**Background**

Laboratories and light assembly halls want to move a small robot arm between work places. They run the machines themselves and pay for their repairs. They need a low, mecanum-wheeled mobile robot base that drives in any direction, finds its own way and charges itself. We expect to build 200 a year.

**Goals**

- Carry 50 kg at up to 1.5 m/s and climb 10 degree ramps.
- Run six hours unloaded on one charge.
- Keep all four wheels gripping with a 4 mm floor error under one of them.
- Halt the drives at a stop button or a touch on nose or tail, without relying on software. Stop from full speed and load within 0.6 m, even if the supply fails.
- Let one person change the battery without tools.
- Let a workshop change a wheel with hand tools, without taking the body apart.

**Constraints**

- At most 600 mm long and 400 mm wide, with the arm's mounting face at most 270 mm above the floor.
- At most 45 kg with battery, and 20 mm ground clearance when loaded.
- Indoors, on dry hard floors, 5 to 35 °C, with ordinary dust.
- The arm's foot bolts into two lines of 8 mm slots, 218 mm apart. Its leads need 24 V at 10 A on M12, and Ethernet on RJ45.
- The existing dock has four sprung contacts, 20 mm proud, in rows 103.5 and 134.5 mm above the floor. Each row is one pole, with contacts 38 mm apart. An infrared beacon sits at 166 mm.
- Build cost: about 4,000 dollars.
- The maker is a general machine builder with machining, sheet metal, welding, printing and electronics assembly. Its suppliers cast, forge, mould, extrude, wind, grind and coat.

The designer's answer:

**What the floor and the ramp ask**

The base weighs 40 kg and carries 50 kg, so each wheel bears 90 × 9.81 / 4 = 221 N. On the ramp the weight pulls back with 90 × 9.81 × sin 10° = 153 N. With about 27 N of rolling drag, that makes 180 N.

**1. Wheel size: 152 mm**

- Straight up the ramp, each wheel needs 180 × 0.076 / 4 = 3.4 Nm, or 4.3 Nm while accelerating at 0.5 m/s².
- Diagonally, only two wheels push, and each needs 180 × 0.076 / 2.83 = 4.8 Nm.
- A 100 mm wheel would leave room for a rotor of about 46 mm instead of 98. Torque goes with the diameter squared, so 5 Nm falls to 1.1 Nm, against 2.25 Nm needed straight up.
- A 203 mm wheel would raise the mounting face from 243 to 294 mm, over the limit.

**2. Motors inside the wheels**

In-line geared motors of this power are about 120 mm long. A pair would fill the 238 mm between the side walls, where the motor drivers stand. I use a direct outer-rotor motor in each hub: 5 Nm rated, 12 Nm peak, 190 rpm. That gives 190 / 60 × π × 0.152 = 1.51 m/s, with no gearbox to buy or repair.

- The 42CrMo4 axle stands still, and the leads leave through its 9 mm bore.
- The roller contact wanders 13 mm either side of the wheel's middle, so it stays between the 6003 and 6002 bearings. At peak torque the inboard bearing sees about 500 N (186 N of weight and 304 N from side thrust), against a static rating of about 3.2 kN.
- The contact is at most 53 mm from the clamp, so the weight bends the axle with 221 × 53 = 11.7 Nm. Side thrust at peak torque adds 158 × 76 = 12.0 Nm. Over the axle's flats (about 370 mm³) that is 64 MPa, where tempered 42CrMo4 yields at 650 or more.

**3. Sixteen rollers to a wheel**

With twelve rollers, the longer barrels would taper to about 1 mm of tread where one hands over to the next. Sixteen leave about 2 mm there, and the handover comes before the roller's end. A TPU tread is moulded on an aluminium core. Two HK0509 needle bearings run on a hardened 5 mm axle, and each bears 2 kN at rest. Side rings of 2.5 mm S355 have their tabs bent to 45 degrees, so no casting is needed.

**4. Four sprung arms**

On a rigid frame, a 4 mm floor error lifts a wheel, and a mecanum base then steers wrongly. A rocking cross-beam would cure that, but it would cross the drivers' space and cushion nothing. Each wheel therefore has its own 70 mm arm of milled 6061.

- The spring stands right over the axle, at 33 N/mm. The 50 kg payload sinks the body 490 / 4 / 33 = 3.7 mm.
- A 4 mm error shares out as 1 mm at each wheel. Under the empty base the wheels already hang 0.5 mm below the arms' level pose, so a wheel hangs 1.5 mm down, and the droop buffer comes at 1.8 mm.
- Upwards, a rubber buffer and then a solid stop end the travel at 12 mm.
- The wheel stands 60.5 mm outside the arm's middle. With the contact 13 mm further out and the side thrust of peak torque, the arm tilts on its bronze bushes with (221 × 74 + 158 × 76) / 29 = 978 N each. Drive and side thrust also twist it level with the floor, with 158 × (74 + 70) / 29 = 785 N. Together that is about 1,250 N, or 9 MPa on 10 × 14 mm; phosphor bronze bears about 25.

**5. A folded steel frame**

At 200 a year, laser-cut and bent sheet needs no tooling. Floor, walls and bulkheads are S235, 2 and 3 mm thick, and tabs locate the walls and bulkheads for welding. One wall shape serves both sides. The 6063 rails rest, through the deck sheet, on the walls' top flanges, with their middle about 12 mm from the upright webs, so the payload bends the flanges little.

Bolted bridges hold the springs. At full travel a spring presses 14.5 × 33 = 479 N, 28.1 mm from the bridge's end. That is 13.5 Nm. Less two 4.2 mm holes, the 112 × 3 mm section has 155 mm³: 87 MPa. A shock of three wheel loads on the solid stop adds 660 N and brings it to 206 MPa, not far under the 235 MPa at which S235 yields.

**6. Battery crosswise between the wheels**

The pack is 261 mm long. Laid lengthwise it would stretch the bay by about 100 mm and the robot to about 630 mm. Crosswise, it slides out through a side door with a hand latch. Lithium iron phosphate gives 25.6 × 20 = 512 Wh in 6 kg. Lead-acid would weigh about 15 kg and put the base near 49 kg.

**7. Stopping without brakes**

The button and the bumper strips act in hardware on relays. These cut the drivers' supply and short the motor windings, so a dead battery also stops the base. Four holding brakes would add cost and need room in hubs that are full. The price is that the base does not hold itself on a slope. Stopped on a ramp, it would roll off with 90 kg, so each wheel needs a spring-applied brake in the stop circuit. With the base at its 45 kg limit, each must hold 95 × 9.81 × sin 10° × 0.076 / 2.83 = 4.3 Nm; where it fits has to be worked out.

**8. Skin, ends and leads**

One bent steel sheet makes the deck and the upper sides. The ends are moulded ABS, because they blend a narrow nose into a wide brow and one hides the Wi-Fi antenna. Motor leads make a loop inboard that takes the arm's swing. The leads of the front cover and rear panel have loops that let each come 90 mm out before it is unplugged.

**How it is made**

- Laser and brake: frame, skin, brackets, side rings, panels.
- Milling: arms, axle clamps, diffusers, charging plate, contact pads, battery runners.
- Turning: axles, drums, end shields, hub caps, bushes.
- Moulds: 12,800 roller treads and 25,600 roller caps a year, and the two end covers.
- Bought: motors, encoders, bearings, battery, drivers, computer, lidar, camera, bumpers, latch.

**How it goes together**

1. Weld the frame in a jig, then drill for the shell's nuts and press them in.
2. Fit runners, bumpers, pivot brackets, arms and drivers.
3. Fit springs and bridges, then the units on them, the board tray, the cross members and the deck sockets.
4. Build the wheels on the bench. Clamp each to its arm with four screws from below, plug its leads through the floor and close the floor hatches.
5. Slide on the end covers and fit the rear panel, battery and door.
6. Lower the shell, then bolt on rails and lidar.

To change a wheel, open a floor hatch, unplug the leads and undo the four clamp screws.

**Check against the brief**

- Size: met. 530 × 360 mm, rails at 243 mm. The lidar rises to 283 mm, so the arm's foot must stop short of it, and the arm hides part of its view aft.
- Mass: 40 kg by estimate, which leaves 5 kg for the brakes, the added strips and any more battery; to be weighed.
- Payload: the axles, bushes and bridges bear it when it stands centred; the floor sheet at the pivot brackets is to be tested. How far an arm may reach out has to be worked out.
- Speed: met straight ahead at 1.51 m/s. Diagonally it is 1.07 m/s, short of 1.5; the buyer has yet to say whether that will do.
- Ramp: met in torque straight up, with 3.4 of 5 Nm. Diagonally it takes 4.8 Nm, and 4.8 × 95 / 90 = 5.1 Nm with the base at 45 kg, which is over the rating and needs stronger motors unless the ramp is short enough; how long the motors bear that, and the rollers' grip, are to be tested.
- Six hours: 512 / 80 W = 6.4 h on an estimated draw without brakes; to be tested. Four brakes held open may add only 512 / 6 − 80 = 5 W, less than one ordinary brake of this size takes, so it needs thriftier ones or a larger pack.
- Floor error: to be tested. By the sum above it takes 1.5 of 1.8 mm, and uneven weight or 0.3 mm of scatter in springs and buffers uses up the rest, which lower droop buffers must win back. The rollers' tabs run only 2.3 mm inside the rolling circle, so soft or littered floors are out.
- Clearance: met, 24 mm with the load centred.
- Dock: met. The pads lie 9.5 mm behind the bumper's face and are 14 mm high, which covers the body's sinking.
- Arm's foot, supply and data: met, by rail slots 218 mm apart, a 24 V 10 A converter and both sockets. Whether the converter keeps up 10 A in the closed body at 35 °C is to be tested.
- Finding its own way: not shown. Lidar, camera and computer are in the model; their program has to be written and tried.
- Stop button: missed in part. It acts in hardware, and has two contacts in series, because with a single one that sticks the drives would run on. But it is one button at the tail, and both contacts act on the same relays, so there is no second channel. Each contact needs relays of its own that stop the base alone. How these fit on the boards, and how their coils and the brakes share the 5 W that the battery can spare, has to be worked out.
- Touch on nose or tail: missed in part. Only the bumpers feel it, over the full 360 mm of width but no higher than 54 mm above the floor. At 244 mm, about the nose's width, they would let a wheel run onto a foot, so their last 55 mm at each end stand free of the carrier, 6 mm ahead of the wheel; whether a hard knock bends them onto it is to be tested. A table edge that meets the brow goes unnoticed. The flanks have no bumper either, which matters when driving sideways. Each end needs switching strips across the base's full width, flank strips included, and up to the top of the brow, and each flank one that stands out past the wheels, within the 20 mm still free on that side. How they clear the camera, the dock, the buttons, the door and a wheel being changed has to be worked out. The bumper stands out only 19 mm, but the stop takes 0.3 m or more, so a person touched at speed is pushed on. How slowly it must drive near people, and what senses them, must be settled before release.
- Stop in 0.6 m: missed on a ramp, where the base creeps on without brakes. On the level it is to be tested; I expect 0.3 to 0.5 m, depending on the motor's winding. Straight down the ramp, brakes and windings together must give 95 × (1.5² / 1.2 + 9.81 × sin 10°) × 0.076 / 4 = 6.5 Nm a wheel; diagonally, from 1.07 m/s on two wheels, it is 6.8 Nm.
- Battery change: met. A hand latch opens the door, and the 6 kg pack slides out by its handle.
- Wheel change: met, with two hex keys for eight screws and the base on blocks.
- Dust and 5 to 35 °C: to be tested. The hubs have a shaft seal and an O-ring, but the rollers' needle bearings have only close-fitting caps.
- Cost: not costed; it must be added up against the 4,000 dollars before release. Sheet without tooling, shared shapes, and no gearboxes serve it; brakes and strips will add to it.
- Other weak spots: on a 10 degree slope the stopped base creeps at 0.2 m/s or more, so it must park on the level until it has brakes. The end covers' lower pegs hold them sideways, not against a pull lengthwise.

**Rolling off, blind sides and a lone set of stop relays**

The model that follows has neither the wheel brakes, nor the added strips, nor the second set of stop relays. All three hold up its release.

design.py (build123d, millimetres) builds the pieces and their assembly, and ends with product, the parts list, where each made piece names the folder of its shop programs. Its other words: bodies: what moves as one, the first standing still; joins: how the copies of a body hold; joints: a tree, each at 0 in the pose drawn; after: joints that move first; holds_by: the pair that keeps a setting, or hand, or load; stops: copies that meet at the end of a range; rolls: how it runs on the floor; springs: their two ends; cables: drawn only; order: each copy with the way it comes from, and how far; show: about six seconds of the product at work; comes_out: pulls right out; along: threaded on before the wire is fixed; bends: pressed aside as the other moves; carries: the load of its use; yearly: how many are made in a year; spec: the ratings, loads, sizes and flows of such a product; drives: what moves each axis; tools: tool points with their payload. Part 1 of 3:

FILE: design.py
"""Omnidirectional mobile base on four mecanum wheels with hub motors and sprung swing arms. +y is forward."""
import math

from build123d import *


# ---------------------------------------------------------------- outside
WHEEL_R, HALF_BASE, HALF_TRACK = 76, 167, 151
DECK_Z, CHAMFER, SIDE_X, NOSE_X, END_Y = 225, 14, 175, 125, 246
SEAM_Y, SEAM_GAP, CORNER_Y, CORNER_R = 192, 0.3, 215, 24
SKIN, SKIRT_Z, TONGUE_Y, TONGUE_Z, CUTOUT_Z = 1.5, 171, 83.5, 33, 186
NOTCH_W, NOTCH_H = 64, 4
ARCH_Y, ARCH_Z, ARCH_R, FOOT_Z = 87, 167, 75, 29
COVER_WALL, COVER_Z, WELL_Y, WELL_Z, WELL_R = 3, 54, 229, 152, 60
COVER_Y, DRAFT, LEDGE_T, COVER_PLAY = WELL_Y - WELL_R, 1, 2.5, 0.25
BROW_BLEND = 6
SKIRT_SCREWS, SKIRT_SCREW_Z, TONGUE_SCREW = (108, 186), 178, (74, 44)
PEG_AT, COVER_FIXING = (238, 62), (238, 154)  # the lower screws hold pegs and stay in the cover; only the upper ones, clear of the wheels, go into the frame
COVER_SCREWS, COVER_SCREW_X = (PEG_AT, COVER_FIXING), NOSE_X + 0.17
LIGHT_L, LIGHT_H, LIGHT_Z = 328, 12, 199
RAIL_X, RAIL_L, RAIL_W, RAIL_H, RAIL_WEB, RAIL_SINK_D, RAIL_BOLTS = 109, 400, 38, 18, 3, 10.5, (-165, -55, 55, 165)
HATCH_Y, HATCH_L, HATCH_W, HATCH_R, HATCH_SCREW_X, DECK_SOCKET = -155, 130, 58, 10, 54, (20, -150)
LIDAR_Y, LIDAR_H, LIDAR_SCREW_X = 180, 55, 22
LIDAR_LEAD_Y, LIDAR_LEAD_D = 168, 20  # a USB plug passes
PLINTH_T, PLINTH_SCREWS = 3, [(x, y) for x in (-40, 40) for y in (148, 182)]
LENS_Z, INSERT_L, INSERT_H, INSERT_BACK, INSERT_FLANGE, LENS_D, CAMERA_SCREW_X = 174, 80, 18, 5, (96, 30), 8, 24
PANEL_W, PANEL_H, PANEL_Z, PANEL_T, PANEL_SINK, PANEL_SCREW = 168, 144, 134, 2, 3, (77, 65)
BUTTON_Z, STOP_X, JACK_X, STOP_TRAVEL = 192, -47, 51, 4
STOP_D, STOP_H, STOP_COLLAR = 30, 15, 3.5  # the knob ends 7 mm behind the bumper's face, which is more than the bumper's stroke
USB_AT, USB_CUTOUT, USB_DEEP = (-71, 158), (7, 15), 22
DOCK_W, DOCK_H, DOCK_T, DOCK_Z, DOCK_SCREW = 130, 98, 8, 127, (59, 42)
DOCK_RISE, DOCK_RIB, PAD_ROWS, PAD_X = 1.5, (80, 19), (7.5, -23.5), 19  # rows from the plate's middle
PAD_L, PAD_W, PAD_T, PAD_SEAT, PAD_R, LINK_T, SLEEVE_D = 34, 14, 8, 4.5, 2.5, 1, 6
WINDOW_L, WINDOW_H, WINDOW_T, WINDOW_UP, WINDOW_R, RECEIVER_SLOT = 100, 12, 3, 39, 2.5, (60, 7)
BUMPER_L, BUMPER_H, BUMPER_OUT, BUMPER_Z, BUMPER_SCREWS, BUMPER_LEAD_X = 360, 25, 19, 41, (-70, 0, 70), 105
BUMPER_SCREW_Z = BUMPER_Z + 4
DOOR_Y, DOOR_LOW, DOOR_TOP, DOOR_FLANGE = 82, 37.2, 183.5, 14
DOOR_PIVOT, DOOR_PIN, DOOR_OPEN, DOOR_STOP_Y = (169, 68), 5, 137.7, -75  # a concealed pivot; it opens until it meets the shell
DOOR_PIN_END, DOOR_WASHER_T, CLIP_BORE, CLIP_T = 29.5, 1.5, 4, 0.7
LATCH_AT, LATCH_BEZEL, LATCH_CUP, LATCH_DEEP, LATCH_TRAVEL, LATCH_SCREW = (-46, 148), (52, 44), (44, 36), 15, 6, 10
LATCH_BACK = LATCH_DEEP + 0.5 + SKIN  # the clamp stays off the cup, so its legs draw the bezel tight
BOLT_BITE, BOLT_Z = 3.5, (-3.9, -8)

# ---------------------------------------------------------------- frame
PLATE, THIN = 3, 2
FLOOR_Z = 32
FLOOR_TOP, WALL_X, UNDER_DECK, INNER_Y = FLOOR_Z + PLATE, NOSE_X - COVER_WALL, DECK_Z - SKIN, END_Y - COVER_WALL
WALL_IN, SKIRT_X = WALL_X - PLATE, SIDE_X - SKIN
FIT, SKIRT_FIT = 0.4, 0.2  # left on each side of the welded frame for powder and scatter; the shell's thin skirts spring, and need less
FRAME_X, SHELL_HOLES = SKIRT_X - SKIRT_FIT, {3: 4.2, 5: 7}
FENDER_W = FRAME_X - THIN - WALL_X
LIP_Z, WALL_FLANGE, WALL_FLANGE_Y, WALL_END_Y, WALL_END_Z = 53, 28, 188, INNER_Y - 0.5, 205
PEG_D, PEG_NECK, PEG_HEAD_D, PEG_L, PEG_CHAMFER = 6, 4, 9, 7, 0.4
PEG_X, PEG_SLOT, PEG_LEAD_IN = WALL_X + 0.3, PEG_D + 0.5, 1  # a peg seats on the cover's drafted flank; its slot has room for powder
BAY_Y, BAY_Z, BAY_OPEN_Y, BAY_FLANGE = 82, 168, 74, 17
TAB, TAB_PLAY, WALL_TABS, BULKHEAD_TAB_X, BULKHEAD_TAB_Z = 20, 0.2, (125, 215), 35, 125
LEAD_WINDOW_Y, LEAD_WINDOW_Z, LEAD_WINDOW_D, BUMPER_LEAD_D, DROP_Y, SADDLE_H = 30, 202, 20, 10, 229, 14
MEMBER_X, CARRIER_X = WALL_IN - FIT, WALL_X + FIT + PLATE
BRIDGE_Y, BRIDGE_TOP, BRIDGE_LOW, BRIDGE_SCREWS, BRIDGE_SCREW_Z = (110, 222), 145, 120, (122, 205), 128
MEMBER_Y, MEMBER_TOP, MEMBER_LOW, MEMBER_SCREWS, MEMBER_SCREW_Z = (112, 192), 217.5, 197, (125, 175), 204
UNIT_Y, UNIT_SCREW, UNIT_FOOT = 165, (53, 30), 2.5  # computer and converter on the spring bridges
COMPUTER_SIZE, CONVERTER_SIZE, PORT_RISE, PORT_H = (94, 84, 36), (90, 74, 30), 4, 17
DRIVER_Y, DRIVER_SIZE, DRIVER_SCREW, DRIVER_PORT, SENSOR_PORT = 124, (97, 76, 31), (40, 20), 28, (36, 15)
ACCESS_Y, ACCESS, FLOOR_HATCH, FLOOR_HATCH_SCREW = 198, (104, 60), (130, 75), (59, 24)  # for a hand to the motors' plugs and the bumper's screws
BRAKE_Y, BRAKE_SIZE, BRAKE_Z, PHASE_X, MOTOR_ROW, DRIVER_ROW = 186, (100, 68), BRIDGE_TOP - 8, 20, 23.5, -25  # a brake board hangs under each bridge
RESISTOR_AT, RESISTOR_SIZE, RESISTOR_FEET, RESISTOR_LUG = (-74, HALF_BASE), (15, 50, 16), [(-10.7, -19.85), (10.7, 19.85)], 35  # RX24, 50 W
ANTENNA_AT, DATA_SOCKET, DATA_WINDOW, DATA_SCREW_X, DATA_DEEP = (-70, 186), (-13, -150), (16.5, 14), 14, 18
TRAY_X, TRAY_SCREWS = 93, [(x, y) for x in (-70, 70) for y in (-73, 73)]
BATTERY_X, BATTERY_W, BATTERY_H, HANDLE_Z, DOOR_PAD_T, DOOR_PAD_SQUEEZE, HATCH_FOAM_T = (-135, 126), 120, 127, 100, 10, 3, 8
HANDLE_GAP = 32  # room for four fingers
RUNNER_L, RUNNER_T, RUNNER_LEDGE, RUNNER_RIB, RUNNER_H, RUNNER_SCREWS = 280, 5, 14, 12, 14, (-110, 0, 110)
RUNNER_Y, RUNNER_X = BATTERY_W / 2 + 0.5, BATTERY_X[0] + RUNNER_L / 2
PLUG_Y, PLUG_Z, PLUG_X, PLUG_SCREW, PLUG_FOOT, PLUG_BRACKET_W = -30, 75, BATTERY_X[0] - 3, 19, (-152, 25), 80
PLUG_NOSE, PLUG_BACK, PLUG_PLAY = (24, 14, 15), 16, 1.2  # the runners and the tray hold the pack closer than this play
BOARD_T, BOARD_Z = 1.6, BAY_Z + 8
POWER_AT, POWER_SIZE, CONTROL_AT, CONTROL_SIZE, BOARD_EDGE = -42, (100, 136), 52, (76, 124), 5
DIFFUSER_L, DIFFUSER_H, DIFFUSER_T, CHANNEL, LIGHT_SCREW = 350, 18, 8.5, (324, 11, 4), 169
DIFFUSER_BOND, DIFFUSER_RIM = 0.5, (LIGHT_L + 1.5, LIGHT_H + 1.5)  # the rim seats on the shell and sets the bond line
LEDS, LED_PITCH, LIGHT_PORT = 21, 15.4, -30
PORT_ROW, POWER_ROW, LINK_Y, STUD_H = 52, 60, 14, 9
BLADE_FUSES = {"front driver": (-28, 12), "converter": (-28, 0), "rear driver": (-28, -12)}
POWER_PORTS = {"battery plus": (-40, 7.5 - LEAD_WINDOW_Y), "battery minus": (-40, -7.5 - LEAD_WINDOW_Y), "front driver": (-21, 57), "rear driver": (-21, -57),
               "converter": (-6, -12.5), "stop": (-7, -POWER_ROW), "rear brakes": (2.5, -POWER_ROW), "dock": (13.5, -POWER_ROW), "button": (24.5, -POWER_ROW),
               "jack": (34.5, -POWER_ROW), "resistor": (4, POWER_ROW), "front brakes": (18, POWER_ROW), "computer": (30, POWER_ROW), "link": (38, LINK_Y)}
CONTROL_PORTS = {"link": (-22, LINK_Y), "front bus": (-22, PORT_ROW), "serial": (-7, PORT_ROW), "front bumper": (22, PORT_ROW), "rear bus": (-22, -PORT_ROW),
                 "receiver": (-5, -PORT_ROW), "rear bumper": (22, -PORT_ROW), "battery": (-28, -37),
                 "left light": (-28, LEAD_WINDOW_Y), "right light": (28, -LEAD_WINDOW_Y)}

# ---------------------------------------------------------------- suspension
ARM_L, ARM_W, ARM_X, BOSS_R, ARM_TOP, ARM_TIP, SPLIT = 70, 43, 90.5, 13, 19, 93, 1
PIVOT_Y = HALF_BASE - ARM_L
PIN_D, BUSH_D, BUSH_L, BUSH_FLANGE, BUSH_RIM, ARM_HOLE = 10, 14, 14, 1.65, 20, (27, 12)
BRACKET_W, BRACKET_T, BRACKET_SCREWS = 55, 4, [(x, y) for x in (-14, 14) for y in (-7, 7)]
DOWEL_D, DOWEL_L, BRACKET_DOWELS = 4, 8, [(0, -8), (0, 8)]  # two spring pins set each wheel's track and toe
CLAMP_L, CLAMP_T, CLAMP_SINK, SEAT_W = 44, 15, 6.5, 17
CLAMP_SCREWS = [(x, y) for x in (-13, 13) for y in (-15, 15)]
# 33 N/mm over the axle: the empty body rests on 2 mm of the preload, and 50 kg sink it 3.7 mm. The spring still presses when its wheel hangs.
SPRING_D, SPRING_WIRE, SPRING_COILS, SPRING_FREE, SPRING_L, SPRING_SEAT, SPRING_POCKET = 30, 4, 4.5, 50.5, 48, 16, 30.6
GUIDE_L, GUIDE_FLANGE, GUIDE_STEM, GUIDE_PILOT, GUIDE_RECESS = 36.4, 2, 13, 21.4, (10, 6)
BUMP_BUFFER, DOOR_BUFFER, DROOP_BUFFER, DROOP_Y = (8, 8), (12, 10), (16, 25), 26
BELLY = ((14, -15.6), (38, -15))  # this face of the arm lands flat on the droop buffer
DROOP, BUMP = 1.5, 9.9  # degrees from the unloaded pose: 1.8 mm down and 12 up; the buffer takes the last 2, and then the guide's stem stops the arm

# ---------------------------------------------------------------- wheel; z runs outboard from its middle plane
ROLLERS, ROLLER_R, ROLLER_ANGLE, TREAD_L = 16, 9, 45, 42
ROLLER_PITCH_R = WHEEL_R - ROLLER_R
CORE_D, CORE_L, CORE_BORE, ROLLER_PIN, EYE_D, SPAN = 11, 42.4, 7, 5, 3.2, 44.6
CORE_GROOVES, CORE_GROOVE_W, CORE_GROOVE_D = (-6, 0, 6), 2, 9.4  # the tread fills them, which keys it along the axis
NEEDLE_CUP, CUP_Z, CUP_TIGHT = (5, 9, 9), 10.3, 0.03  # HK0509 bears 2 kN at rest, nine times a loaded wheel's 221 N
THRUST_D, THRUST_T, THRUST_SPIGOT, ROLLER_THREAD = 10.6, 1, 1.7, (6.5, 8)
RING_T, RING_Z, TAB_R, PILOT_D = 2.5, 20.5, 4.5, 64
RING_SCREW_R, CAP_SCREW_R, CAP_SCREW_ANGLE, SHIELD_SCREW_R, STATOR_SCREW_R = 43, 39, -11.25, 52.5, 30
CAP_D, CAP_T, CAP_EDGE, CAP_POCKET, CAP_RECESS = 102, 6, 4.5, (9, 3), (22.3, 4.5)
DRUM_R, ROTOR_R, STATOR_R, STATOR_BORE, STACK, CAVITY, MOUTH = 57, 49, 44, 52, 20, 14.5, -17  # motor
INNER_BEARING, OUTER_BEARING, INNER_BEARING_Z, OUTER_BEARING_Z = (17, 35, 10), (15, 32, 9), -24.5, 15.5
SEAL, SHIELD_END, O_RING, O_RING_Z = (17, 28, 4), -30, (95, 1.5), -14.25
AXLE_END, AXLE_BORE, AXLE_BORE_END, AXLE_FLATS, COLLAR_D, CARRIER_BORE, CARRIER_Z = -88, 9, -1, 14, 21, 16, 3
KEY_W, KEY_L, KEY_Z, KEY_SEAT, KEYWAY_TO, LEAD_SLOT = 5, 10, 9.2, 5, 10.3, (9.6, 15.8, -5.7)
CARRIER_FLANGE, GROMMET_WALL, TIGHT = 3.5, 0.8, 0.01  # the N7 seat of a wheel bearing is TIGHT under size on the radius

CORE_DRILL = {3: 2.5, 4: 3.3, 5: 4.2, 6: 5}
CLEAR = {3: 3.4, 4: 4.5, 5: 5.5, 6: 6.6}
CLINCH = {3: (4.2, 6.3, 1.5), 4: (5.4, 7.9, 2), 5: (6.4, 8.7, 2)}  # self-clinching nuts: hole, body and height
INSERT_HOLE, PAD_THREAD = (4, 6), (5.3, 6.2)  # M3: size and depth for a heat-set insert; tapped and drilled depth
LOW = (Align.CENTER, Align.CENTER, Align.MIN)
HIGH = (Align.CENTER, Align.CENTER, Align.MAX)
BOTH = (1, -1)


# ================================================================ helpers
def four(x, y):
    return [(i * x, j * y) for i in BOTH for j in BOTH]


def mirrored(half):
    return [*half, *[(-x, y) for x, y in half[::-1]]]


def circle_of(radius, count, start=0):
    return [(radius * math.cos(a), radius * math.sin(a)) for a in (math.radians(start + 360 * k / count) for k in range(count))]


def folded(points, t, r=None):
    """Section of bent sheet. The points run anticlockwise along its outer face; r is the inner radius."""
    with BuildSketch() as section:
        with BuildLine():
            FilletPolyline(*points, radius=(r or t) + t)
            offset(amount=t, side=Side.LEFT)
        make_face()
    return section.sketch


def half_section(points):
    """Half section (radius, z) of a round piece."""
    with BuildSketch(Plane.XZ) as section:
        with BuildLine():
            Polyline(*points, close=True)
        make_face()
    return section.sketch


def blind_thread(m, depth, drilled):
    CounterBoreHole(CORE_DRILL[m] / 2, m / 2, depth, drilled)


def countersunk(m):
    CounterSinkHole(CLEAR[m] / 2, 1.12 * m, counter_sink_angle=90)


def pierce(plane, points, d, length):
    """Holes from the plane along its normal."""
    if points:
        with Locations(*[plane * Pos(*p) for p in points]):
            Cylinder(d / 2, length, align=LOW, mode=Mode.SUBTRACT)


def make_ring(bore, outside, width, z=0):
    with BuildPart() as ring:
        with BuildSketch(Plane.XY.offset(z)):
            Circle(outside / 2)
            Circle(bore / 2, mode=Mode.SUBTRACT)
        extrude(amount=width)
    return ring.part


# ================================================================ welded frame
DOOR_STOP = (SIDE_X - DOOR_FLANGE - DOOR_BUFFER[0] / 2, DOOR_STOP_Y)
BUFFER_STUDS = [*four(ARM_X, PIVOT_Y + DROOP_Y), DOOR_STOP]
PLUG_BOLTS = [(PLUG_FOOT[0], PLUG_Y + s * PLUG_FOOT[1]) for s in BOTH]
BRACKET_BOLTS = [(x + u, y + v) for x, y in four(ARM_X, PIVOT_Y) for u, v in BRACKET_SCREWS]
BRACKET_PINS = [(x + u, y + v) for x, y in four(ARM_X, PIVOT_Y) for u, v in BRACKET_DOWELS]
DRIVER_BOLTS = [(x, s * DRIVER_Y + y) for s in BOTH for x, y in four(*DRIVER_SCREW)]
FLOOR_HATCH_BOLTS = [(x, s * ACCESS_Y + y) for s in BOTH for x, y in four(*FLOOR_HATCH_SCREW)]
RUNNER_BOLTS = [(RUNNER_X + x, s * (RUNNER_Y + RUNNER_RIB / 2)) for s in BOTH for x in RUNNER_SCREWS]


def make_floor():
    """The assembly datum. Lips at the ends take the bumpers, and one at the left the shell's tongue."""
    wing_y, lip_x, tongue_lip = ARCH_Y - THIN, WALL_IN - 4, TONGUE_Y - 3
    with BuildPart() as floor:
        with BuildSketch(Plane.XY.offset(FLOOR_Z)):
            Rectangle(2 * WALL_X, 2 * (INNER_Y - 2 * PLATE - 1))
            with Locations((FRAME_X - THIN, 0)):
                Rectangle(2 * (FRAME_X - THIN) - 5, 2 * wing_y, align=(Align.MAX, Align.CENTER))
            Rectangle(SIDE_X, 2 * TONGUE_Y, align=(Align.MIN, Align.CENTER))
            with Locations(*[p for y in WALL_TABS for p in four(WALL_X, y)]):
                Rectangle(2 * PLATE, TAB + TAB_PLAY, mode=Mode.SUBTRACT)
            with Locations(*four(BULKHEAD_TAB_X, BAY_Y - THIN / 2)):
                Rectangle(TAB + TAB_PLAY, THIN + 4 * TAB_PLAY, mode=Mode.SUBTRACT)
            with Locations(*four(ARM_X, HALF_BASE)):  # the axle clamps are reached from below
                RectangleRounded(ARM_W + 4, CLAMP_L + 4, 3, mode=Mode.SUBTRACT)
            with Locations((0, ACCESS_Y), (0, -ACCESS_Y)):
                RectangleRounded(*ACCESS, 8, mode=Mode.SUBTRACT)
        extrude(amount=PLATE)
        for s in BOTH:
            extrude(Plane.YZ.rotated((0, 0, 90 - 90 * s)) * folded([(INNER_Y - 10, FLOOR_Z), (INNER_Y, FLOOR_Z), (INNER_Y, LIP_Z)], PLATE), lip_x, both=True)
        extrude(Plane.XZ * folded([(-FRAME_X, LIP_Z), (-FRAME_X, FLOOR_Z), (10 - FRAME_X, FLOOR_Z)], PLATE), tongue_lip, both=True)
        under = Plane.XY.offset(FLOOR_Z)
        pierce(under, BRACKET_BOLTS, CLEAR[5], PLATE)
        pierce(under, BRACKET_PINS, DOWEL_D, PLATE)
        pierce(under, DRIVER_BOLTS + RUNNER_BOLTS + PLUG_BOLTS, CLEAR[4], PLATE)
        pierce(under, FLOOR_HATCH_BOLTS, 4, PLATE)
        pierce(under, BUFFER_STUDS, CLINCH[4][0], PLATE)
        pierce(under, [DOOR_PIVOT], DOOR_PIN + 0.1, PLATE)
        pierce(Plane.YZ.offset(-FRAME_X), [(s * TONGUE_SCREW[0], TONGUE_SCREW[1]) for s in BOTH], 3, PLATE)
        for s in BOTH:
            lip = Plane.XZ.offset(INNER_Y - PLATE) if s < 0 else Plane.XZ.offset(-INNER_Y)
            pierce(lip, [(x, BUMPER_SCREW_Z) for x in BUMPER_SCREWS], CLEAR[4], PLATE)
            pierce(lip, [(s * BUMPER_LEAD_X, BUMPER_SCREW_Z)], BUMPER_LEAD_D, PLATE)
    return floor.part


def make_side_wall():
    """Right wall; the left one is the same piece turned round. Its top flange carries a rail, and an open slot at each end takes a cover's peg."""
    bend_z = UNDER_DECK - 2 * PLATE - 1
    half = [(BAY_OPEN_Y, BAY_Z), (BAY_OPEN_Y, FLOOR_TOP), (INNER_Y - 2 * PLATE, FLOOR_TOP), (INNER_Y - 2 * PLATE, COVER_Z + 1), (WALL_END_Y, COVER_Z + 1),
            (WALL_END_Y, WALL_END_Z), (INNER_Y - 12, bend_z)]
    with BuildPart() as wall:
        with BuildSketch(Plane.YZ.offset(WALL_IN)):
            Polygon(*mirrored(half), align=None)
            with Locations(*[(s * y, FLOOR_TOP) for s in BOTH for y in WALL_TABS]):
                Rectangle(TAB, 2 * PLATE)
            with Locations(*[(s * (BAY_Y - THIN / 2), BULKHEAD_TAB_Z) for s in BOTH]):
                Rectangle(THIN + 4 * TAB_PLAY, TAB + TAB_PLAY, mode=Mode.SUBTRACT)
            with Locations(*[(s * HALF_BASE, WHEEL_R + 4) for s in BOTH]):
                SlotOverall(68, 50, rotation=90, mode=Mode.SUBTRACT)
            with Locations(*[(s * WALL_END_Y, PEG_AT[1]) for s in BOTH]):
                SlotCenterToCenter(2 * (WALL_END_Y - PEG_AT[0]), PEG_SLOT, mode=Mode.SUBTRACT)
                RegularPolygon(PEG_SLOT / 2 + PEG_LEAD_IN, 4, mode=Mode.SUBTRACT)
        extrude(amount=PLATE)
        extrude(Plane.XZ * folded([(WALL_X, bend_z - 2), (WALL_X, UNDER_DECK), (WALL_X - WALL_FLANGE, UNDER_DECK)], PLATE), WALL_FLANGE_Y, both=True)
        side = Plane.YZ.offset(WALL_IN)
        pierce(side, [(s * PIVOT_Y, WHEEL_R) for s in BOTH], 18, PLATE)
        pierce(side, [(s * LEAD_WINDOW_Y, LEAD_WINDOW_Z) for s in BOTH], LEAD_WINDOW_D, PLATE)
        pierce(side, [(s * y, BRIDGE_SCREW_Z) for s in BOTH for y in BRIDGE_SCREWS], CLEAR[5], PLATE)
        pierce(side, [(s * y, MEMBER_SCREW_Z) for s in BOTH for y in MEMBER_SCREWS], CLEAR[4], PLATE)
        pierce(side, [(s * COVER_FIXING[0], COVER_FIXING[1]) for s in BOTH], 3, PLATE)
        pierce(Plane.XY.offset(UNDER_DECK - PLATE), [(RAIL_X, y) for y in RAIL_BOLTS], CLINCH[5][0], PLATE)
    return wall.part


def make_bulkhead():
    """Front wall of the battery bay."""
    bend_z = BAY_Z - 2 * THIN - 1
    with BuildPart() as bulkhead:
        with BuildSketch(Plane.XZ.offset(-BAY_Y)):
            with Locations((0, FLOOR_TOP)):
                Rectangle(2 * WALL_IN, bend_z - FLOOR_TOP, align=(Align.CENTER, Align.MIN))
            with Locations(*[(s * BULKHEAD_TAB_X, FLOOR_TOP) for s in BOTH]):
                Rectangle(TAB, 2 * PLATE)
            with Locations((0, BULKHEAD_TAB_Z)):
                Rectangle(2 * WALL_X, TAB)
        extrude(amount=THIN)
        extrude(Plane.YZ * folded([(BAY_Y, bend_z - 2), (BAY_Y, BAY_Z), (BAY_Y - BAY_FLANGE, BAY_Z)], THIN), TRAY_X, both=True)
        pierce(Plane.XY.offset(BAY_Z - THIN), [p for p in TRAY_SCREWS if p[1] > 0], CLINCH[3][0], THIN)
    return bulkhead.part


def make_fender():
    with BuildPart() as fender:
        extrude(Plane.YZ * folded([(SEAM_Y - SEAM_GAP, ARCH_Z + THIN), (ARCH_Y - THIN, ARCH_Z + THIN), (ARCH_Y - THIN, FOOT_Z)], THIN, ARCH_R), FENDER_W / 2,
                both=True)
    return fender.part


def make_arch_plate():
    """Closes the side over a fender; the shell laps on it."""
    with BuildPart() as plate:
        with BuildSketch(Plane.YZ):
            with BuildLine():
                arch = FilletPolyline((ARCH_Y, FOOT_Z), (ARCH_Y, ARCH_Z), (SEAM_Y - SEAM_GAP, ARCH_Z), radius=ARCH_R)
                Polyline(arch @ 1, (SEAM_Y - SEAM_GAP, CUTOUT_Z + THIN), (TONGUE_Y, CUTOUT_Z + THIN), (TONGUE_Y, FOOT_Z), arch @ 0)
            make_face()
            with Locations(*[(y, SKIRT_SCREW_Z) for y in SKIRT_SCREWS]):
                Circle(CLINCH[3][0] / 2, mode=Mode.SUBTRACT)
        extrude(amount=THIN / 2, both=True)
    return plate.part


def make_door_header():
    with BuildPart() as header:
        with BuildSketch(Plane.XY.offset(CUTOUT_Z)):
            with Locations((WALL_X, 0)):
                Rectangle(FENDER_W, 2 * (TONGUE_Y + 14), align=(Align.MIN, Align.CENTER))
                Rectangle(FENDER_W + THIN, 2 * (TONGUE_Y - TAB_PLAY), align=(Align.MIN, Align.CENTER))
            with Locations(DOOR_PIVOT):
                Circle(DOOR_PIN / 2 + 0.05, mode=Mode.SUBTRACT)
        extrude(amount=PLATE)
    return header.part


# ================================================================ bolted frame members
UNIT_BOLTS = [(x, UNIT_Y + y) for x, y in four(*UNIT_SCREW)]
RESISTOR_BOLTS = [(RESISTOR_AT[0] + x, RESISTOR_AT[1] + y) for x, y in RESISTOR_FEET]
BRAKE_HOLES = four(BRAKE_SIZE[0] / 2 - BOARD_EDGE, BRAKE_SIZE[1] / 2 - BOARD_EDGE)
BRAKE_POSTS = [(x, BRAKE_Y + y) for x, y in BRAKE_HOLES]
HATCH_BOLTS = [(s * HATCH_SCREW_X, -HATCH_Y) for s in BOTH]


def make_spring_bridge():
    with BuildPart() as bridge:
        extrude(Plane.XZ.offset(-BRIDGE_Y[1]) * folded(mirrored([(MEMBER_X, BRIDGE_LOW), (MEMBER_X, BRIDGE_TOP)]), PLATE), BRIDGE_Y[1] - BRIDGE_Y[0],
                dir=(0, -1, 0))
        pierce(Plane.YZ.offset(-WALL_IN), [(y, BRIDGE_SCREW_Z) for y in BRIDGE_SCREWS], CLINCH[5][0], 2 * WALL_IN)
        under = Plane.XY.offset(BRIDGE_TOP - PLATE)
        pierce(under, [(s * ARM_X, HALF_BASE) for s in BOTH], CLEAR[5], PLATE)
        pierce(under, UNIT_BOLTS + RESISTOR_BOLTS, 3, PLATE)
        pierce(under, BRAKE_POSTS, CLINCH[3][0], PLATE)
    return bridge.part


def make_cross_member():
    """Carries the lidar in front and the hatch behind."""
    under = Plane.XY.offset(MEMBER_TOP - THIN)
    with BuildPart() as member:
        extrude(Plane.XZ.offset(-MEMBER_Y[1]) * folded(mirrored([(MEMBER_X, MEMBER_LOW), (MEMBER_X, MEMBER_TOP)]), THIN), MEMBER_Y[1] - MEMBER_Y[0],
                dir=(0, -1, 0))
        with BuildSketch(under):
            with Locations((0, -HATCH_Y + 1)):
                RectangleRounded(66, 48, 6)
        extrude(amount=THIN, mode=Mode.SUBTRACT)
        pierce(Plane.YZ.offset(-WALL_IN), [(y, MEMBER_SCREW_Z) for y in MEMBER_SCREWS], CLINCH[4][0], 2 * WALL_IN)
        pierce(under, PLINTH_SCREWS + HATCH_BOLTS, CLINCH[3][0], THIN)
    return member.part


def board_holes(size):
    x, y = size[0] / 2 - BOARD_EDGE, size[1] / 2 - BOARD_EDGE
    return [*four(x, y), (x, 0), (-x, 0)]


BOARD_POSTS = [(at + x, y) for at, size in ((POWER_AT, POWER_SIZE), (CONTROL_AT, CONTROL_SIZE)) for x, y in board_holes(size)]


def make_floor_hatch():
    with BuildPart() as hatch:
        with BuildSketch():
            RectangleRounded(*FLOOR_HATCH, 6)
        extrude(amount=THIN)
        pierce(Plane.XY, four(*FLOOR_HATCH_SCREW), CLEAR[4], THIN)
    return hatch.part


def make_tray():
    with BuildPart() as tray:
        with BuildSketch():
            RectangleRounded(2 * TRAY_X, 2 * BAY_Y, 5)
            with Locations(*TRAY_SCREWS):
                Circle(CLEAR[3] / 2, mode=Mode.SUBTRACT)
            with Locations(*BOARD_POSTS):
                Circle(CLINCH[3][0] / 2, mode=Mode.SUBTRACT)
        extrude(amount=THIN)
    return tray.part


def make_runner():
    """The battery slides on its ledge; y = 0 is the guiding face."""
    with BuildPart() as runner:
        with BuildSketch(Plane.YZ):
            Polygon((-RUNNER_LEDGE, 0), (RUNNER_RIB, 0), (RUNNER_RIB, RUNNER_H), (1, RUNNER_H), (0, RUNNER_H - 1), (0, RUNNER_T), (-RUNNER_LEDGE, RUNNER_T),
                    align=None)
        extrude(amount=RUNNER_L / 2, both=True)
        pierce(Plane.XY, [(x, RUNNER_RIB / 2) for x in RUNNER_SCREWS], 4, RUNNER_H)
    return runner.part


def make_plug_bracket():
    with BuildPart() as bracket:
        extrude(Plane.XZ.offset(-PLUG_Y) * folded([(PLUG_FOOT[0] - 8, FLOOR_TOP), (PLUG_X, FLOOR_TOP), (PLUG_X, PLUG_Z + 16)], PLATE), PLUG_BRACKET_W / 2,
                both=True)
        with BuildSketch(Plane.YZ.offset(PLUG_X - PLATE)):
            with Locations((PLUG_Y, PLUG_Z)):
                RectangleRounded(26.5, 16.5, 1)
        extrude(amount=PLATE, mode=Mode.SUBTRACT)
        pierce(Plane.YZ.offset(PLUG_X - PLATE), [(PLUG_Y + s * PLUG_SCREW, PLUG_Z) for s in BOTH], CLEAR[3], PLATE)
        pierce(Plane.XY.offset(FLOOR_TOP), PLUG_BOLTS, CLINCH[4][0], PLATE)
    return bracket.part


# ================================================================ skin
def make_shell():
    """Deck and both sides in one sheet: a tongue closes the left side, the right is cut away for the door."""
    edge = SEAM_Y - SEAM_GAP
    outline = [(SIDE_X, SKIRT_Z), (SIDE_X, DECK_Z - CHAMFER), (SIDE_X - CHAMFER, DECK_Z), (CHAMFER - SIDE_X, DECK_Z), (-SIDE_X, DECK_Z - CHAMFER),
               (-SIDE_X, TONGUE_Z)]
    across, deck = Plane.YZ.offset(-SIDE_X), Plane.XY.offset(UNDER_DECK)
    with BuildPart() as shell:
        extrude(Plane.XZ * folded(outline, SKIN), edge, both=True)
        with BuildSketch(across):
            Rectangle(2 * SEAM_Y, 2 * SKIRT_Z)
            Rectangle(2 * TONGUE_Y, 2 * SKIRT_Z, mode=Mode.SUBTRACT)
        extrude(amount=2 * SKIN, both=True, mode=Mode.SUBTRACT)
        with BuildSketch(Plane.YZ.offset(SKIRT_X)):
            with BuildLine():
                notch = ThreePointArc((NOTCH_W / 2, CUTOUT_Z), (0, CUTOUT_Z + NOTCH_H), (-NOTCH_W / 2, CUTOUT_Z))
                Polyline(notch @ 1, (-TONGUE_Y, CUTOUT_Z), (-TONGUE_Y, SKIRT_Z), (TONGUE_Y, SKIRT_Z), (TONGUE_Y, CUTOUT_Z), notch @ 0)
            make_face()
        extrude(amount=SKIN, dir=(1, 0, 0), mode=Mode.SUBTRACT)
        with BuildSketch(across):
            with Locations((0, LIGHT_Z)):
                SlotOverall(LIGHT_L, LIGHT_H)
        extrude(amount=2 * SIDE_X, mode=Mode.SUBTRACT)
        with BuildSketch(deck):
            with Locations((0, HATCH_Y)):
                RectangleRounded(HATCH_L, HATCH_W, HATCH_R)
        extrude(amount=SKIN, mode=Mode.SUBTRACT)
        pierce(across, [(s * y, SKIRT_SCREW_Z) for s in BOTH for y in SKIRT_SCREWS], SHELL_HOLES[3], 2 * SIDE_X)
        pierce(across, [(s * TONGUE_SCREW[0], TONGUE_SCREW[1]) for s in BOTH], SHELL_HOLES[3], SKIN)
        pierce(deck, [(s * RAIL_X, y) for s in BOTH for y in RAIL_BOLTS], SHELL_HOLES[5], SKIN)
        pierce(deck, PLINTH_SCREWS, SHELL_HOLES[3], SKIN)
        pierce(deck, [(0, LIDAR_LEAD_Y)], LIDAR_LEAD_D, SKIN)
    return shell.part


def drafted(half, to_y, true_y):
    """A prism along y that tapers toward its end and has the given section at true_y."""
    with BuildPart() as prism:
        with BuildSketch(Plane.XZ.offset(-COVER_Y)):
            Polygon(*mirrored(half), align=None)
        extrude(amount=to_y - COVER_Y, dir=(0, 1, 0))
        draft(prism.faces().filter_by(Axis.Y, reverse=True), Plane((0, true_y, 0), z_dir=(0, 1, 0)), DRAFT)
    return prism.part


def brow_plan(wall):
    slope = math.atan2(END_Y - CORNER_Y, SIDE_X - NOSE_X)
    side, corner = SIDE_X - wall, CORNER_Y - wall * math.tan((math.pi / 2 - slope) / 2)
    with BuildSketch() as plan:
        Polygon(*mirrored([(side, COVER_Y), (side, corner), (NOSE_X - wall * math.tan(slope / 2), END_Y - wall)]), align=None)
        fillet(plan.vertices().group_by(Axis.Y)[1], CORNER_R - wall)
    return plan.sketch


def brow_blends(wall, flank):
    """The coves between the nose's flanks and the brow's underside; they follow the draft of both."""
    lean, r, length = math.tan(math.radians(DRAFT)), BROW_BLEND + wall, END_Y - COVER_Y
    x, z = flank + lean * (length - wall), ARCH_Z + wall - lean * (SEAM_Y - 1 - COVER_Y)
    with BuildPart() as blends:
        with BuildSketch(Plane.XZ.offset(-COVER_Y)):
            with BuildLine():
                cove = RadiusArc((x, z - r), (x + r, z), r)
                Polyline(cove @ 1, (x + r, z + 1), (x - 1, z + 1), (x - 1, z - r), cove @ 0)
            make_face()
        extrude(amount=length * math.hypot(lean, 1, lean), dir=Vector(-lean, 1, lean).normalized())
        mirror(about=Plane.YZ)
        extrude(brow_plan(wall), DECK_Z, mode=Mode.INTERSECT)
    return blends.part


def end_body(wall, play=0):
    """The body's end at +y, made smaller all round by wall: a narrow nose under a wide, chamfered brow."""
    side, low, top, face, bevel = SIDE_X - wall, ARCH_Z + wall, DECK_Z - wall, END_Y - wall, CHAMFER - wall * (2 - math.sqrt(2))
    flank = NOSE_X - wall + play
    with BuildPart() as body:
        extrude(Pos(0, 0, low) * brow_plan(wall), top - low)
        chamfer([e for e in body.edges().group_by(Axis.Z)[-1] if e.center().Y > COVER_Y + 1], bevel)
        add(drafted([(side, low), (side, top - bevel), (side - bevel, top)], END_Y + 1, SEAM_Y - 1), mode=Mode.INTERSECT)
        add(drafted([(flank, COVER_Z + 0.3 - wall), (flank, low + 2)], face, face))
        add(brow_blends(wall, flank))
    return body.part


def end_cover(screws):
    under = ARCH_Z - BROW_BLEND
    with BuildPart() as cover:
        add(end_body(0))
        add(end_body(COVER_WALL, COVER_PLAY), mode=Mode.SUBTRACT)
        with BuildSketch(Plane.YZ):
            Polygon((COVER_Y, under - 0.8), (SEAM_Y, under - 0.3), (SEAM_Y, DECK_Z + 1), (COVER_Y, DECK_Z + 1), align=None)
        extrude(amount=SIDE_X + 1, both=True, mode=Mode.SUBTRACT)
        with BuildSketch(Plane.YZ) as well:
            with Locations((WELL_Y, WELL_Z)):
                Rectangle(2 * WELL_R, WELL_Z, align=(Align.MAX, Align.MAX))
            fillet(well.vertices().group_by(Axis.X)[-1].sort_by(Axis.Y)[-1], WELL_R)
        extrude(amount=SIDE_X, both=True, mode=Mode.SUBTRACT)
        for y, z in screws:  # sunk, because the wheels pass close by
            with Locations(*[Plane((s * COVER_SCREW_X, y, z), z_dir=(s, 0, 0)) for s in BOTH]):
                countersunk(3)
    return cover.part


def make_front_cover(screws=COVER_SCREWS):
    with BuildPart() as cover:
        add(end_cover(screws))
        with BuildSketch(Plane.XZ.offset(-END_Y)):
            with Locations((0, LENS_Z)):
                SlotOverall(INSERT_L + 0.6, INSERT_H + 0.6)
        extrude(amount=COVER_WALL, mode=Mode.SUBTRACT)
    return cover.part


def make_rear_cover(screws=COVER_SCREWS):
    """Drawn at +y like the front cover. The control panel lies in a bevelled recess, on a ledge with four bosses."""
    face = Plane.XZ.offset(-END_Y).shift_origin((0, END_Y, PANEL_Z))
    seat, posts = face.offset(PANEL_SINK + PANEL_T), four(*PANEL_SCREW)
    with BuildPart() as cover:
        add(end_cover(screws))
        with BuildSketch(face.offset(COVER_WALL)):
            Rectangle(PANEL_W + 6, PANEL_H + 6)
        extrude(amount=PANEL_SINK + PANEL_T + LEDGE_T - COVER_WALL, taper=1)
        with BuildSketch(seat):
            Rectangle(PANEL_W + 0.6, PANEL_H + 0.6)
        extrude(amount=-PANEL_SINK - PANEL_T, taper=-2, mode=Mode.SUBTRACT)
        chamfer(cover.faces().sort_by(Axis.Y)[-1].inner_wires()[0].edges(), 1.5)
        with BuildSketch(seat):
            Rectangle(PANEL_W - 3, PANEL_H - 3)
            with Locations(*four(PANEL_SCREW[0] + 1, PANEL_SCREW[1] + 1)):
                RectangleRounded(14, 14, 5, mode=Mode.SUBTRACT)
        extrude(amount=LEDGE_T, mode=Mode.SUBTRACT)
        with BuildSketch(seat.offset(LEDGE_T)):
            with Locations(*posts):
                Circle(5)
        extrude(amount=7 - LEDGE_T, taper=1)
        pierce(seat, posts, 5, 7)  # for M4 heat-set inserts
    return cover.part


PEG_OUTSIDE = [(PEG_D / 2, 0), (PEG_D / 2, -PEG_NECK), (PEG_HEAD_D / 2 - PEG_CHAMFER, -PEG_NECK), (PEG_HEAD_D / 2, -PEG_NECK - PEG_CHAMFER),
               (PEG_HEAD_D / 2, -PEG_L)]


def make_cover_peg():
    """The nut of a cover's lower screw."""
    with BuildPart() as peg:
        revolve(half_section([(0, 0), *PEG_OUTSIDE, (0, -PEG_L)]))
        Hole(3 / 2)
    return peg.part


def make_lens_insert():
    """z = 0 lies on the cover's inner face."""
    with BuildPart() as insert:
        with BuildSketch():
            RectangleRounded(*INSERT_FLANGE, 4)
        extrude(amount=-INSERT_BACK)
        with BuildSketch():
            SlotOverall(INSERT_L, INSERT_H)
        extrude(amount=COVER_WALL)
        Hole(LENS_D / 2)
        pierce(Plane.XY.offset(-INSERT_BACK), [(s * CAMERA_SCREW_X, 0) for s in BOTH], *INSERT_HOLE)
    return insert.part


DOCK_BOLTS = four(*DOCK_SCREW)
PADS = [(s * PAD_X, v) for v in PAD_ROWS for s in BOTH]


def make_rear_panel():
    """x across, y up from the panel's middle, z = 0 the outer face."""
    up, dock = BUTTON_Z - PANEL_Z, DOCK_Z - PANEL_Z
    with BuildPart() as panel:
        with BuildSketch():
            RectangleRounded(PANEL_W, PANEL_H, 1.5)
            with Locations((0, dock + 5)):
                RectangleRounded(96, 82, 4, mode=Mode.SUBTRACT)
            with Locations((USB_AT[0], USB_AT[1] - PANEL_Z)):
                RectangleRounded(USB_CUTOUT[0] + 0.2, USB_CUTOUT[1] + 0.2, 0.5, mode=Mode.SUBTRACT)
        extrude(amount=-PANEL_T)
        back = Plane.XY.offset(-PANEL_T)
        pierce(back, four(*PANEL_SCREW), CLEAR[4], PANEL_T)
        pierce(back, [(x, dock + y) for x, y in DOCK_BOLTS], CLEAR[3], PANEL_T)
        pierce(back, [(STOP_X, up), (0, up)], 16.2, PANEL_T)  # 16 mm panel switches
        pierce(back, [(JACK_X, up)], 8.2, PANEL_T)
    return panel.part


def make_charging_plate():
    with BuildPart() as plate:
        with BuildSketch():
            RectangleRounded(DOCK_W, DOCK_H, 2)
        extrude(amount=DOCK_T)
        with BuildSketch(Plane.XY.offset(DOCK_T)):
            with Locations(*[(0, v) for v in PAD_ROWS]):
                RectangleRounded(*DOCK_RIB, 3)
        extrude(amount=DOCK_RISE)
        with BuildSketch(Plane.XY.offset(PAD_SEAT)):
            with Locations(*PADS):
                RectangleRounded(PAD_L + 0.2, PAD_W + 0.2, PAD_R)
        extrude(amount=DOCK_T, mode=Mode.SUBTRACT)
        with BuildSketch(Plane.XY.offset(DOCK_T)):
            with Locations((0, WINDOW_UP)):
                RectangleRounded(WINDOW_L + 0.4, WINDOW_H + 0.4, WINDOW_R)
        extrude(amount=-WINDOW_T, mode=Mode.SUBTRACT)
        with BuildSketch():
            with Locations((0, WINDOW_UP)):
                SlotOverall(*RECEIVER_SLOT)
        extrude(amount=DOCK_T, mode=Mode.SUBTRACT)
        pierce(Plane.XY, PADS, SLEEVE_D + 0.2, PAD_SEAT)
        pierce(Plane.XY, DOCK_BOLTS, *INSERT_HOLE)
    return plate.part


def make_contact_pad():
    with BuildPart() as pad:
        with BuildSketch():
            RectangleRounded(PAD_L, PAD_W, PAD_R)
        extrude(amount=PAD_T)
        chamfer(pad.edges().group_by(Axis.Z)[-1], 1)
        with Locations(Rot(180, 0, 0)):
            blind_thread(3, *PAD_THREAD)
    return pad.part


def make_pad_sleeve():
    """Carries the current and the screw's pull from pad to link, so that no plastic lies in the contact."""
    return make_ring(CLEAR[3], SLEEVE_D, PAD_SEAT)

def make_pad_link():
    """Joins the two pads of one pole."""
    with BuildPart() as link:
        with BuildSketch():
            SlotOverall(2 * PAD_X + 10, 10)
            with Locations((PAD_X, 0), (-PAD_X, 0)):
                Circle(CLEAR[3] / 2, mode=Mode.SUBTRACT)
            Circle(1, mode=Mode.SUBTRACT)
        extrude(amount=LINK_T)
    return link.part


def make_dock_window():
    """Black acrylic that passes infrared."""
    with BuildPart() as window:
        with BuildSketch():
            RectangleRounded(WINDOW_L, WINDOW_H, WINDOW_R)
        extrude(amount=WINDOW_T)
    return window.part


def make_bumper_carrier():
    low = BUMPER_Z - BUMPER_H / 2 - 1
    with BuildPart() as carrier:
        extrude(Plane.XY.offset(low) * folded(mirrored([(CARRIER_X, WELL_Y), (CARRIER_X, END_Y)]), PLATE), COVER_Z - low, dir=(0, 0, 1))
        pierce(Plane.XZ.offset(-END_Y), [(x, BUMPER_SCREW_Z) for x in BUMPER_SCREWS], CLEAR[4], PLATE)
        pierce(Plane.XZ.offset(-END_Y), [(BUMPER_LEAD_X, BUMPER_SCREW_Z)], BUMPER_LEAD_D, PLATE)
    return carrier.part


def make_door():
    with BuildPart() as door:
        extrude(Plane.XZ * folded([(SIDE_X - DOOR_FLANGE, DOOR_LOW), (SIDE_X, DOOR_LOW), (SIDE_X, DOOR_TOP), (SIDE_X - DOOR_FLANGE, DOOR_TOP)], SKIN), DOOR_Y,
                both=True)
        with BuildSketch(Plane.YZ.offset(SKIRT_X)):
            with Locations(LATCH_AT):
                RectangleRounded(LATCH_CUP[0] + 0.6, LATCH_CUP[1] + 0.6, 3)
        extrude(amount=SKIN, mode=Mode.SUBTRACT)
        pierce(Plane.XY.offset(DOOR_LOW), [DOOR_PIVOT], DOOR_PIN + 0.3, DOOR_TOP - DOOR_LOW)
    return door.part


def make_latch_clamp():
    """Draws the latch into the door from behind. z = 0 is the door's outer face."""
    high = LATCH_CUP[1] / 2 + 2 * SKIN + 0.5
    with BuildPart() as clamp:
        extrude(Plane.YZ * folded([(-high, -SKIN), (-high, -LATCH_BACK), (high, -LATCH_BACK), (high, -SKIN)], SKIN), 16, both=True)
        pierce(Plane.XY.offset(-LATCH_BACK), [(s * LATCH_SCREW, 0) for s in BOTH], CLEAR[3], SKIN)
    return clamp.part


CLIP_GROOVES, CLIP_GROOVE_W = (FLOOR_Z - 1, FLOOR_TOP), CLIP_T + 0.1  # DIN 6799
DOOR_PIN_TIP = [(DOOR_PIN / 2 - 0.3, DOOR_PIN_END), (DOOR_PIN / 2, DOOR_PIN_END + 0.3)]


def make_door_pin():
    """Runs through floor, door and header."""
    with BuildPart() as pin:
        revolve(half_section([(0, DOOR_PIN_END), *DOOR_PIN_TIP, (DOOR_PIN / 2, CUTOUT_Z + PLATE), (0, CUTOUT_Z + PLATE)]))
        for z in CLIP_GROOVES:
            add(make_ring(CLIP_BORE, DOOR_PIN + 1, CLIP_GROOVE_W, z), mode=Mode.SUBTRACT)
    return pin.part


def make_door_washer():
    return make_ring(DOOR_PIN + 0.3, 10, DOOR_WASHER_T)


def make_door_pad():
    """Firm foam, drawn at its free thickness. Squeezed 30 %, it holds the battery in its plug and the door against its latch."""
    with BuildPart() as pad:
        with BuildSketch():
            RectangleRounded(50, 30, 4)
        extrude(amount=DOOR_PAD_T)
    return pad.part


def make_hatch():
    with BuildPart() as hatch:
        with BuildSketch():
            RectangleRounded(HATCH_L - 4, HATCH_W - 4, HATCH_R - 2)
            with Locations((DATA_SOCKET[0], DATA_SOCKET[1] - HATCH_Y)):  # RJ45 socket
                RectangleRounded(*DATA_WINDOW, 0.5, mode=Mode.SUBTRACT)
                with GridLocations(2 * DATA_SCREW_X, 1, 2, 1):
                    Circle(CLEAR[3] / 2, mode=Mode.SUBTRACT)
        extrude(amount=THIN)
        pierce(Plane.XY, [(s * HATCH_SCREW_X, 0) for s in BOTH], CLEAR[3], THIN)
        pierce(Plane.XY, [(DECK_SOCKET[0], DECK_SOCKET[1] - HATCH_Y)], 12.2, THIN)  # M12 socket
    return hatch.part


def make_hatch_frame():
    """Foam, squeezed 25 % between cross member and deck; it is drawn at its free thickness"""
    with BuildPart() as frame:
        with BuildSketch():
            RectangleRounded(HATCH_L + 12, HATCH_W + 12, HATCH_R + 6)
            RectangleRounded(HATCH_L - 1, HATCH_W - 1, HATCH_R - 0.5, mode=Mode.SUBTRACT)
        extrude(amount=HATCH_FOAM_T / 2, both=True)
    return frame.part


def make_lidar_plinth():
    with BuildPart() as plinth:
        with BuildSketch():
            with Locations((0, LIDAR_Y - 6)):
                RectangleRounded(92, 66, 8)
        extrude(amount=PLINTH_T)
        pierce(Plane.XY, PLINTH_SCREWS, CLEAR[3], PLINTH_T)
        pierce(Plane.XY, [(0, LIDAR_LEAD_Y)], LIDAR_LEAD_D, PLINTH_T)
        with Locations(*[Pos(s * LIDAR_SCREW_X, LIDAR_Y) * Rot(180, 0, 0) for s in BOTH]):
            countersunk(3)
    return plinth.part


def rail_section():
    """One 8 mm slot for M5 or M6 slot nuts, a V groove in each flank, and a U-shaped hollow."""
    w = RAIL_W / 2
    half = [(w, 0), (w, 4), (w - 4.5, 8), (w - 4.5, 11), (w, 15.5), (w, RAIL_H), (4.1, RAIL_H), (4.1, 16), (8.2, 16), (8.2, 11.5), (5.5, 9)]
    hollow = [(14.5, RAIL_WEB), (12.7, 7), (12.7, 13.5), (10, 13.5), (10, 10.7), (6.3, 7.2)]
    with BuildSketch() as section:
        Polygon(*mirrored(half), align=None)
        Polygon(*mirrored(hollow), align=None, mode=Mode.SUBTRACT)
        fillet(section.vertices(), 0.5)
    return section.sketch


def make_rail():
    with BuildPart() as rail:
        extrude(Plane.XZ * rail_section(), RAIL_L / 2, both=True)
        with Locations(*[(0, y, RAIL_H) for y in RAIL_BOLTS]):
            CounterBoreHole(CLEAR[5] / 2, RAIL_SINK_D / 2, RAIL_H - RAIL_WEB)
    return rail.part


def make_rail_cap():
    """A plate with a tongue that is glued into the rail's slot."""
    with BuildPart() as cap:
        with BuildSketch():
            RectangleRounded(RAIL_W, RAIL_H, 1, align=(Align.CENTER, Align.MIN))
        extrude(amount=-2)
        with BuildSketch():
            with Locations((0, 13.8)):
                RectangleRounded(16, 4, 0.8)
        extrude(amount=6)
    return cap.part


def make_diffuser():
    """z = 0 lies on the shell's inner face; the light board closes the channel in its back."""
    with BuildPart() as diffuser:
        with BuildSketch(Plane.XY.offset(-DIFFUSER_T)):
            RectangleRounded(DIFFUSER_L, DIFFUSER_H, 2)
        extrude(amount=DIFFUSER_T - DIFFUSER_BOND)
        with BuildSketch():
            SlotOverall(*DIFFUSER_RIM)
        extrude(amount=-DIFFUSER_BOND)
        with BuildSketch():
            SlotOverall(LIGHT_L - 0.5, LIGHT_H - 0.5)
        extrude(amount=SKIN)
        with BuildSketch(Plane.XY.offset(-DIFFUSER_T)):
            SlotOverall(*CHANNEL[:2])
        extrude(amount=CHANNEL[2], mode=Mode.SUBTRACT)
        pierce(Plane.XY.offset(-DIFFUSER_T), [(s * LIGHT_SCREW, 0) for s in BOTH], 3, DIFFUSER_T)
    return diffuser.part


# ================================================================ suspension
def arm_outline():
    """Side view: the pivot at the origin, the axle ARM_L further on."""
    with BuildSketch() as outline:
        with BuildLine():
            boss = ThreePointArc((0, BOSS_R), (-BOSS_R, 0), (0, -BOSS_R))
            Polyline(boss @ 1, *BELLY, (43, SPLIT), (ARM_TIP, SPLIT), (ARM_TIP, ARM_TOP), (45, ARM_TOP), (20, BOSS_R), boss @ 0)
        make_face()
        fillet([v for v in outline.vertices() if v.X in (BELLY[0][0], 43, 45, 20)], 7)
        fillet([v for v in outline.vertices() if v.X == BELLY[1][0] or (v.X, v.Y) == (ARM_TIP, ARM_TOP)], 2)
    return outline.sketch


def make_swing_arm():
    with BuildPart() as arm:
        extrude(Plane.YZ * arm_outline(), ARM_W / 2, both=True)
        pierce(Plane.YZ.offset(-ARM_W / 2), [(0, 0)], BUSH_D, ARM_W)  # H7
        chamfer(arm.edges().filter_by(GeomType.CIRCLE).filter_by(lambda e: abs(e.radius - BUSH_D / 2) < 0.01 and e.is_closed), 0.5)
        pierce(Plane.YZ.offset(-ARM_W / 2), [(ARM_HOLE[0], 0)], ARM_HOLE[1], ARM_W)
        with Locations((0, ARM_L, 0)):
            Box(ARM_W, SEAT_W, AXLE_FLATS, mode=Mode.SUBTRACT)
        pierce(Plane.XY.offset(SPRING_SEAT), [(0, ARM_L)], SPRING_POCKET, ARM_TOP)
        pierce(Plane.XY, [(x, ARM_L + y) for x, y in CLAMP_SCREWS], 6, ARM_TOP)
    return arm.part


def make_axle_clamp():
    """Bears on the axle's lower flat and stays 2 mm off the arm."""
    with BuildPart() as clamp:
        with BuildSketch(Plane.XY.offset(-SPLIT)):
            RectangleRounded(ARM_W, CLAMP_L, 2)
        extrude(amount=-CLAMP_T)
        Box(ARM_W, SEAT_W, AXLE_FLATS, mode=Mode.SUBTRACT)
        with Locations(*[Pos(x, y, -SPLIT - CLAMP_T) * Rot(180, 0, 0) for x, y in CLAMP_SCREWS]):
            CounterBoreHole(CLEAR[6] / 2, 5.5, CLAMP_SINK)
    return clamp.part


def make_pivot_bracket():
    """The pivot is the origin."""
    low = FLOOR_TOP - WHEEL_R
    with BuildPart() as bracket:
        extrude(Plane.XZ * folded([(-BRACKET_W / 2, BOSS_R), (-BRACKET_W / 2, low), (BRACKET_W / 2, low), (BRACKET_W / 2, BOSS_R)], BRACKET_T), BOSS_R,
                both=True)
        fillet(bracket.edges().group_by(Axis.Z)[-1].filter_by(Axis.X), BOSS_R - 2)
        pierce(Plane.YZ.offset(-BRACKET_W / 2), [(0, 0)], PIN_D, BRACKET_W)  # reamed in line
        pierce(Plane.XY.offset(low), BRACKET_SCREWS, CLEAR[5], BRACKET_T)
        pierce(Plane.XY.offset(low), BRACKET_DOWELS, DOWEL_D, BRACKET_T)
    return bracket.part


BUSH_OUTSIDE = [(BUSH_D / 2 - 0.3, BUSH_L), (BUSH_D / 2 + 0.02, BUSH_L - 1), (BUSH_D / 2 + 0.02, 0), (BUSH_RIM / 2, 0), (BUSH_RIM / 2, -BUSH_FLANGE)]
BUSH_INSIDE = [(PIN_D / 2 + 0.415, -BUSH_FLANGE), (PIN_D / 2 + 0.015, 0.4 - BUSH_FLANGE), (PIN_D / 2 + 0.015, BUSH_L)]


def make_pivot_bush():
    with BuildPart() as bush:
        revolve(half_section(BUSH_OUTSIDE + BUSH_INSIDE))
    return bush.part


GUIDE_OUTSIDE = [(GUIDE_STEM / 2, GUIDE_L), (GUIDE_STEM / 2, 8), (GUIDE_PILOT / 2 - 1, 8), (GUIDE_PILOT / 2, 7), (GUIDE_PILOT / 2, GUIDE_FLANGE),
                 (SPRING_D / 2 + 0.5, GUIDE_FLANGE), (SPRING_D / 2 + 0.5, 0)]
GUIDE_THREADS, BUFFER_SEAT = {5: (8, 9.5), 3: (7, 8.5)}, GUIDE_L - GUIDE_RECESS[1]  # size: tapped and drilled depth


def make_spring_guide():
    """z runs down from the bridge. The buffer stands out of a recess in the stem, whose rim is the hard stop."""
    with BuildPart() as guide:
        revolve(half_section([(0, GUIDE_L), *GUIDE_OUTSIDE, (0, 0)]))
        pierce(Plane.XY.offset(BUFFER_SEAT), [(0, 0)], *GUIDE_RECESS)
        with Locations(Rot(180, 0, 0)):
            blind_thread(5, *GUIDE_THREADS[5])
        with Locations((0, 0, BUFFER_SEAT)):
            blind_thread(3, *GUIDE_THREADS[3])
    return guide.part


def make_spring():
    return make_ring(SPRING_D - 2 * SPRING_WIRE, SPRING_D, SPRING_L)


# ================================================================ hub motor
RING_BOLTS, CAP_BOLTS = circle_of(RING_SCREW_R, 4, 45), circle_of(CAP_SCREW_R, 2, CAP_SCREW_ANGLE)
SHIELD_BOLTS, STATOR_BOLTS = circle_of(SHIELD_SCREW_R, 8, 0), circle_of(STATOR_SCREW_R, 4, 45)
RING_FACE, AXLE_TIP, CLAMP_Z = RING_Z + RING_T, OUTER_BEARING_Z + OUTER_BEARING[2], ARM_X - HALF_TRACK
# The bearings' outer rings turn under the load, so they are the tight ones; the inner rings slide on.
AXLE_OUTBOARD = [(7, AXLE_TIP), (7.495, AXLE_TIP - 0.5), (7.495, OUTER_BEARING_Z - 0.3), (CARRIER_BORE / 2 - 0.01, OUTER_BEARING_Z - 0.8),
                 (CARRIER_BORE / 2 - 0.01, CARRIER_Z), (COLLAR_D / 2, CARRIER_Z)]
AXLE_INBOARD = [(7.95, AXLE_END), (8.45, AXLE_END + 0.5), (8.45, SHIELD_END - 3), (8.495, SHIELD_END - 2), (8.495, -CAVITY), (COLLAR_D / 2, -CAVITY)]


def make_axle():
    """Stands still in the arm's clamp. The motor's leads enter by the slot and leave through the bore."""
    with BuildPart() as axle:
        revolve(half_section([(0, AXLE_TIP), *AXLE_OUTBOARD, *AXLE_INBOARD[::-1], (AXLE_BORE / 2, AXLE_END), (AXLE_BORE / 2, AXLE_BORE_END),
                              (0, AXLE_BORE_END + 0.3 * AXLE_BORE)]))
        with Locations(*[(s * (AXLE_FLATS / 2 + 2), 0, CLAMP_Z) for s in BOTH]):
            Box(4, COLLAR_D, ARM_W + 0.2, mode=Mode.SUBTRACT)
        with BuildSketch(Plane.YZ):
            with Locations((0, LEAD_SLOT[2])):
                SlotOverall(LEAD_SLOT[1], LEAD_SLOT[0], rotation=90)
        extrude(amount=COLLAR_D, mode=Mode.SUBTRACT)
        with BuildSketch(Plane.YZ.offset(KEY_SEAT)):
            with Locations((0, KEY_Z)):
                SlotOverall(KEY_L, KEY_W, rotation=90)  # DIN 6885 A 5 x 5 x 10
        extrude(amount=KEY_W, mode=Mode.SUBTRACT)
    return axle.part
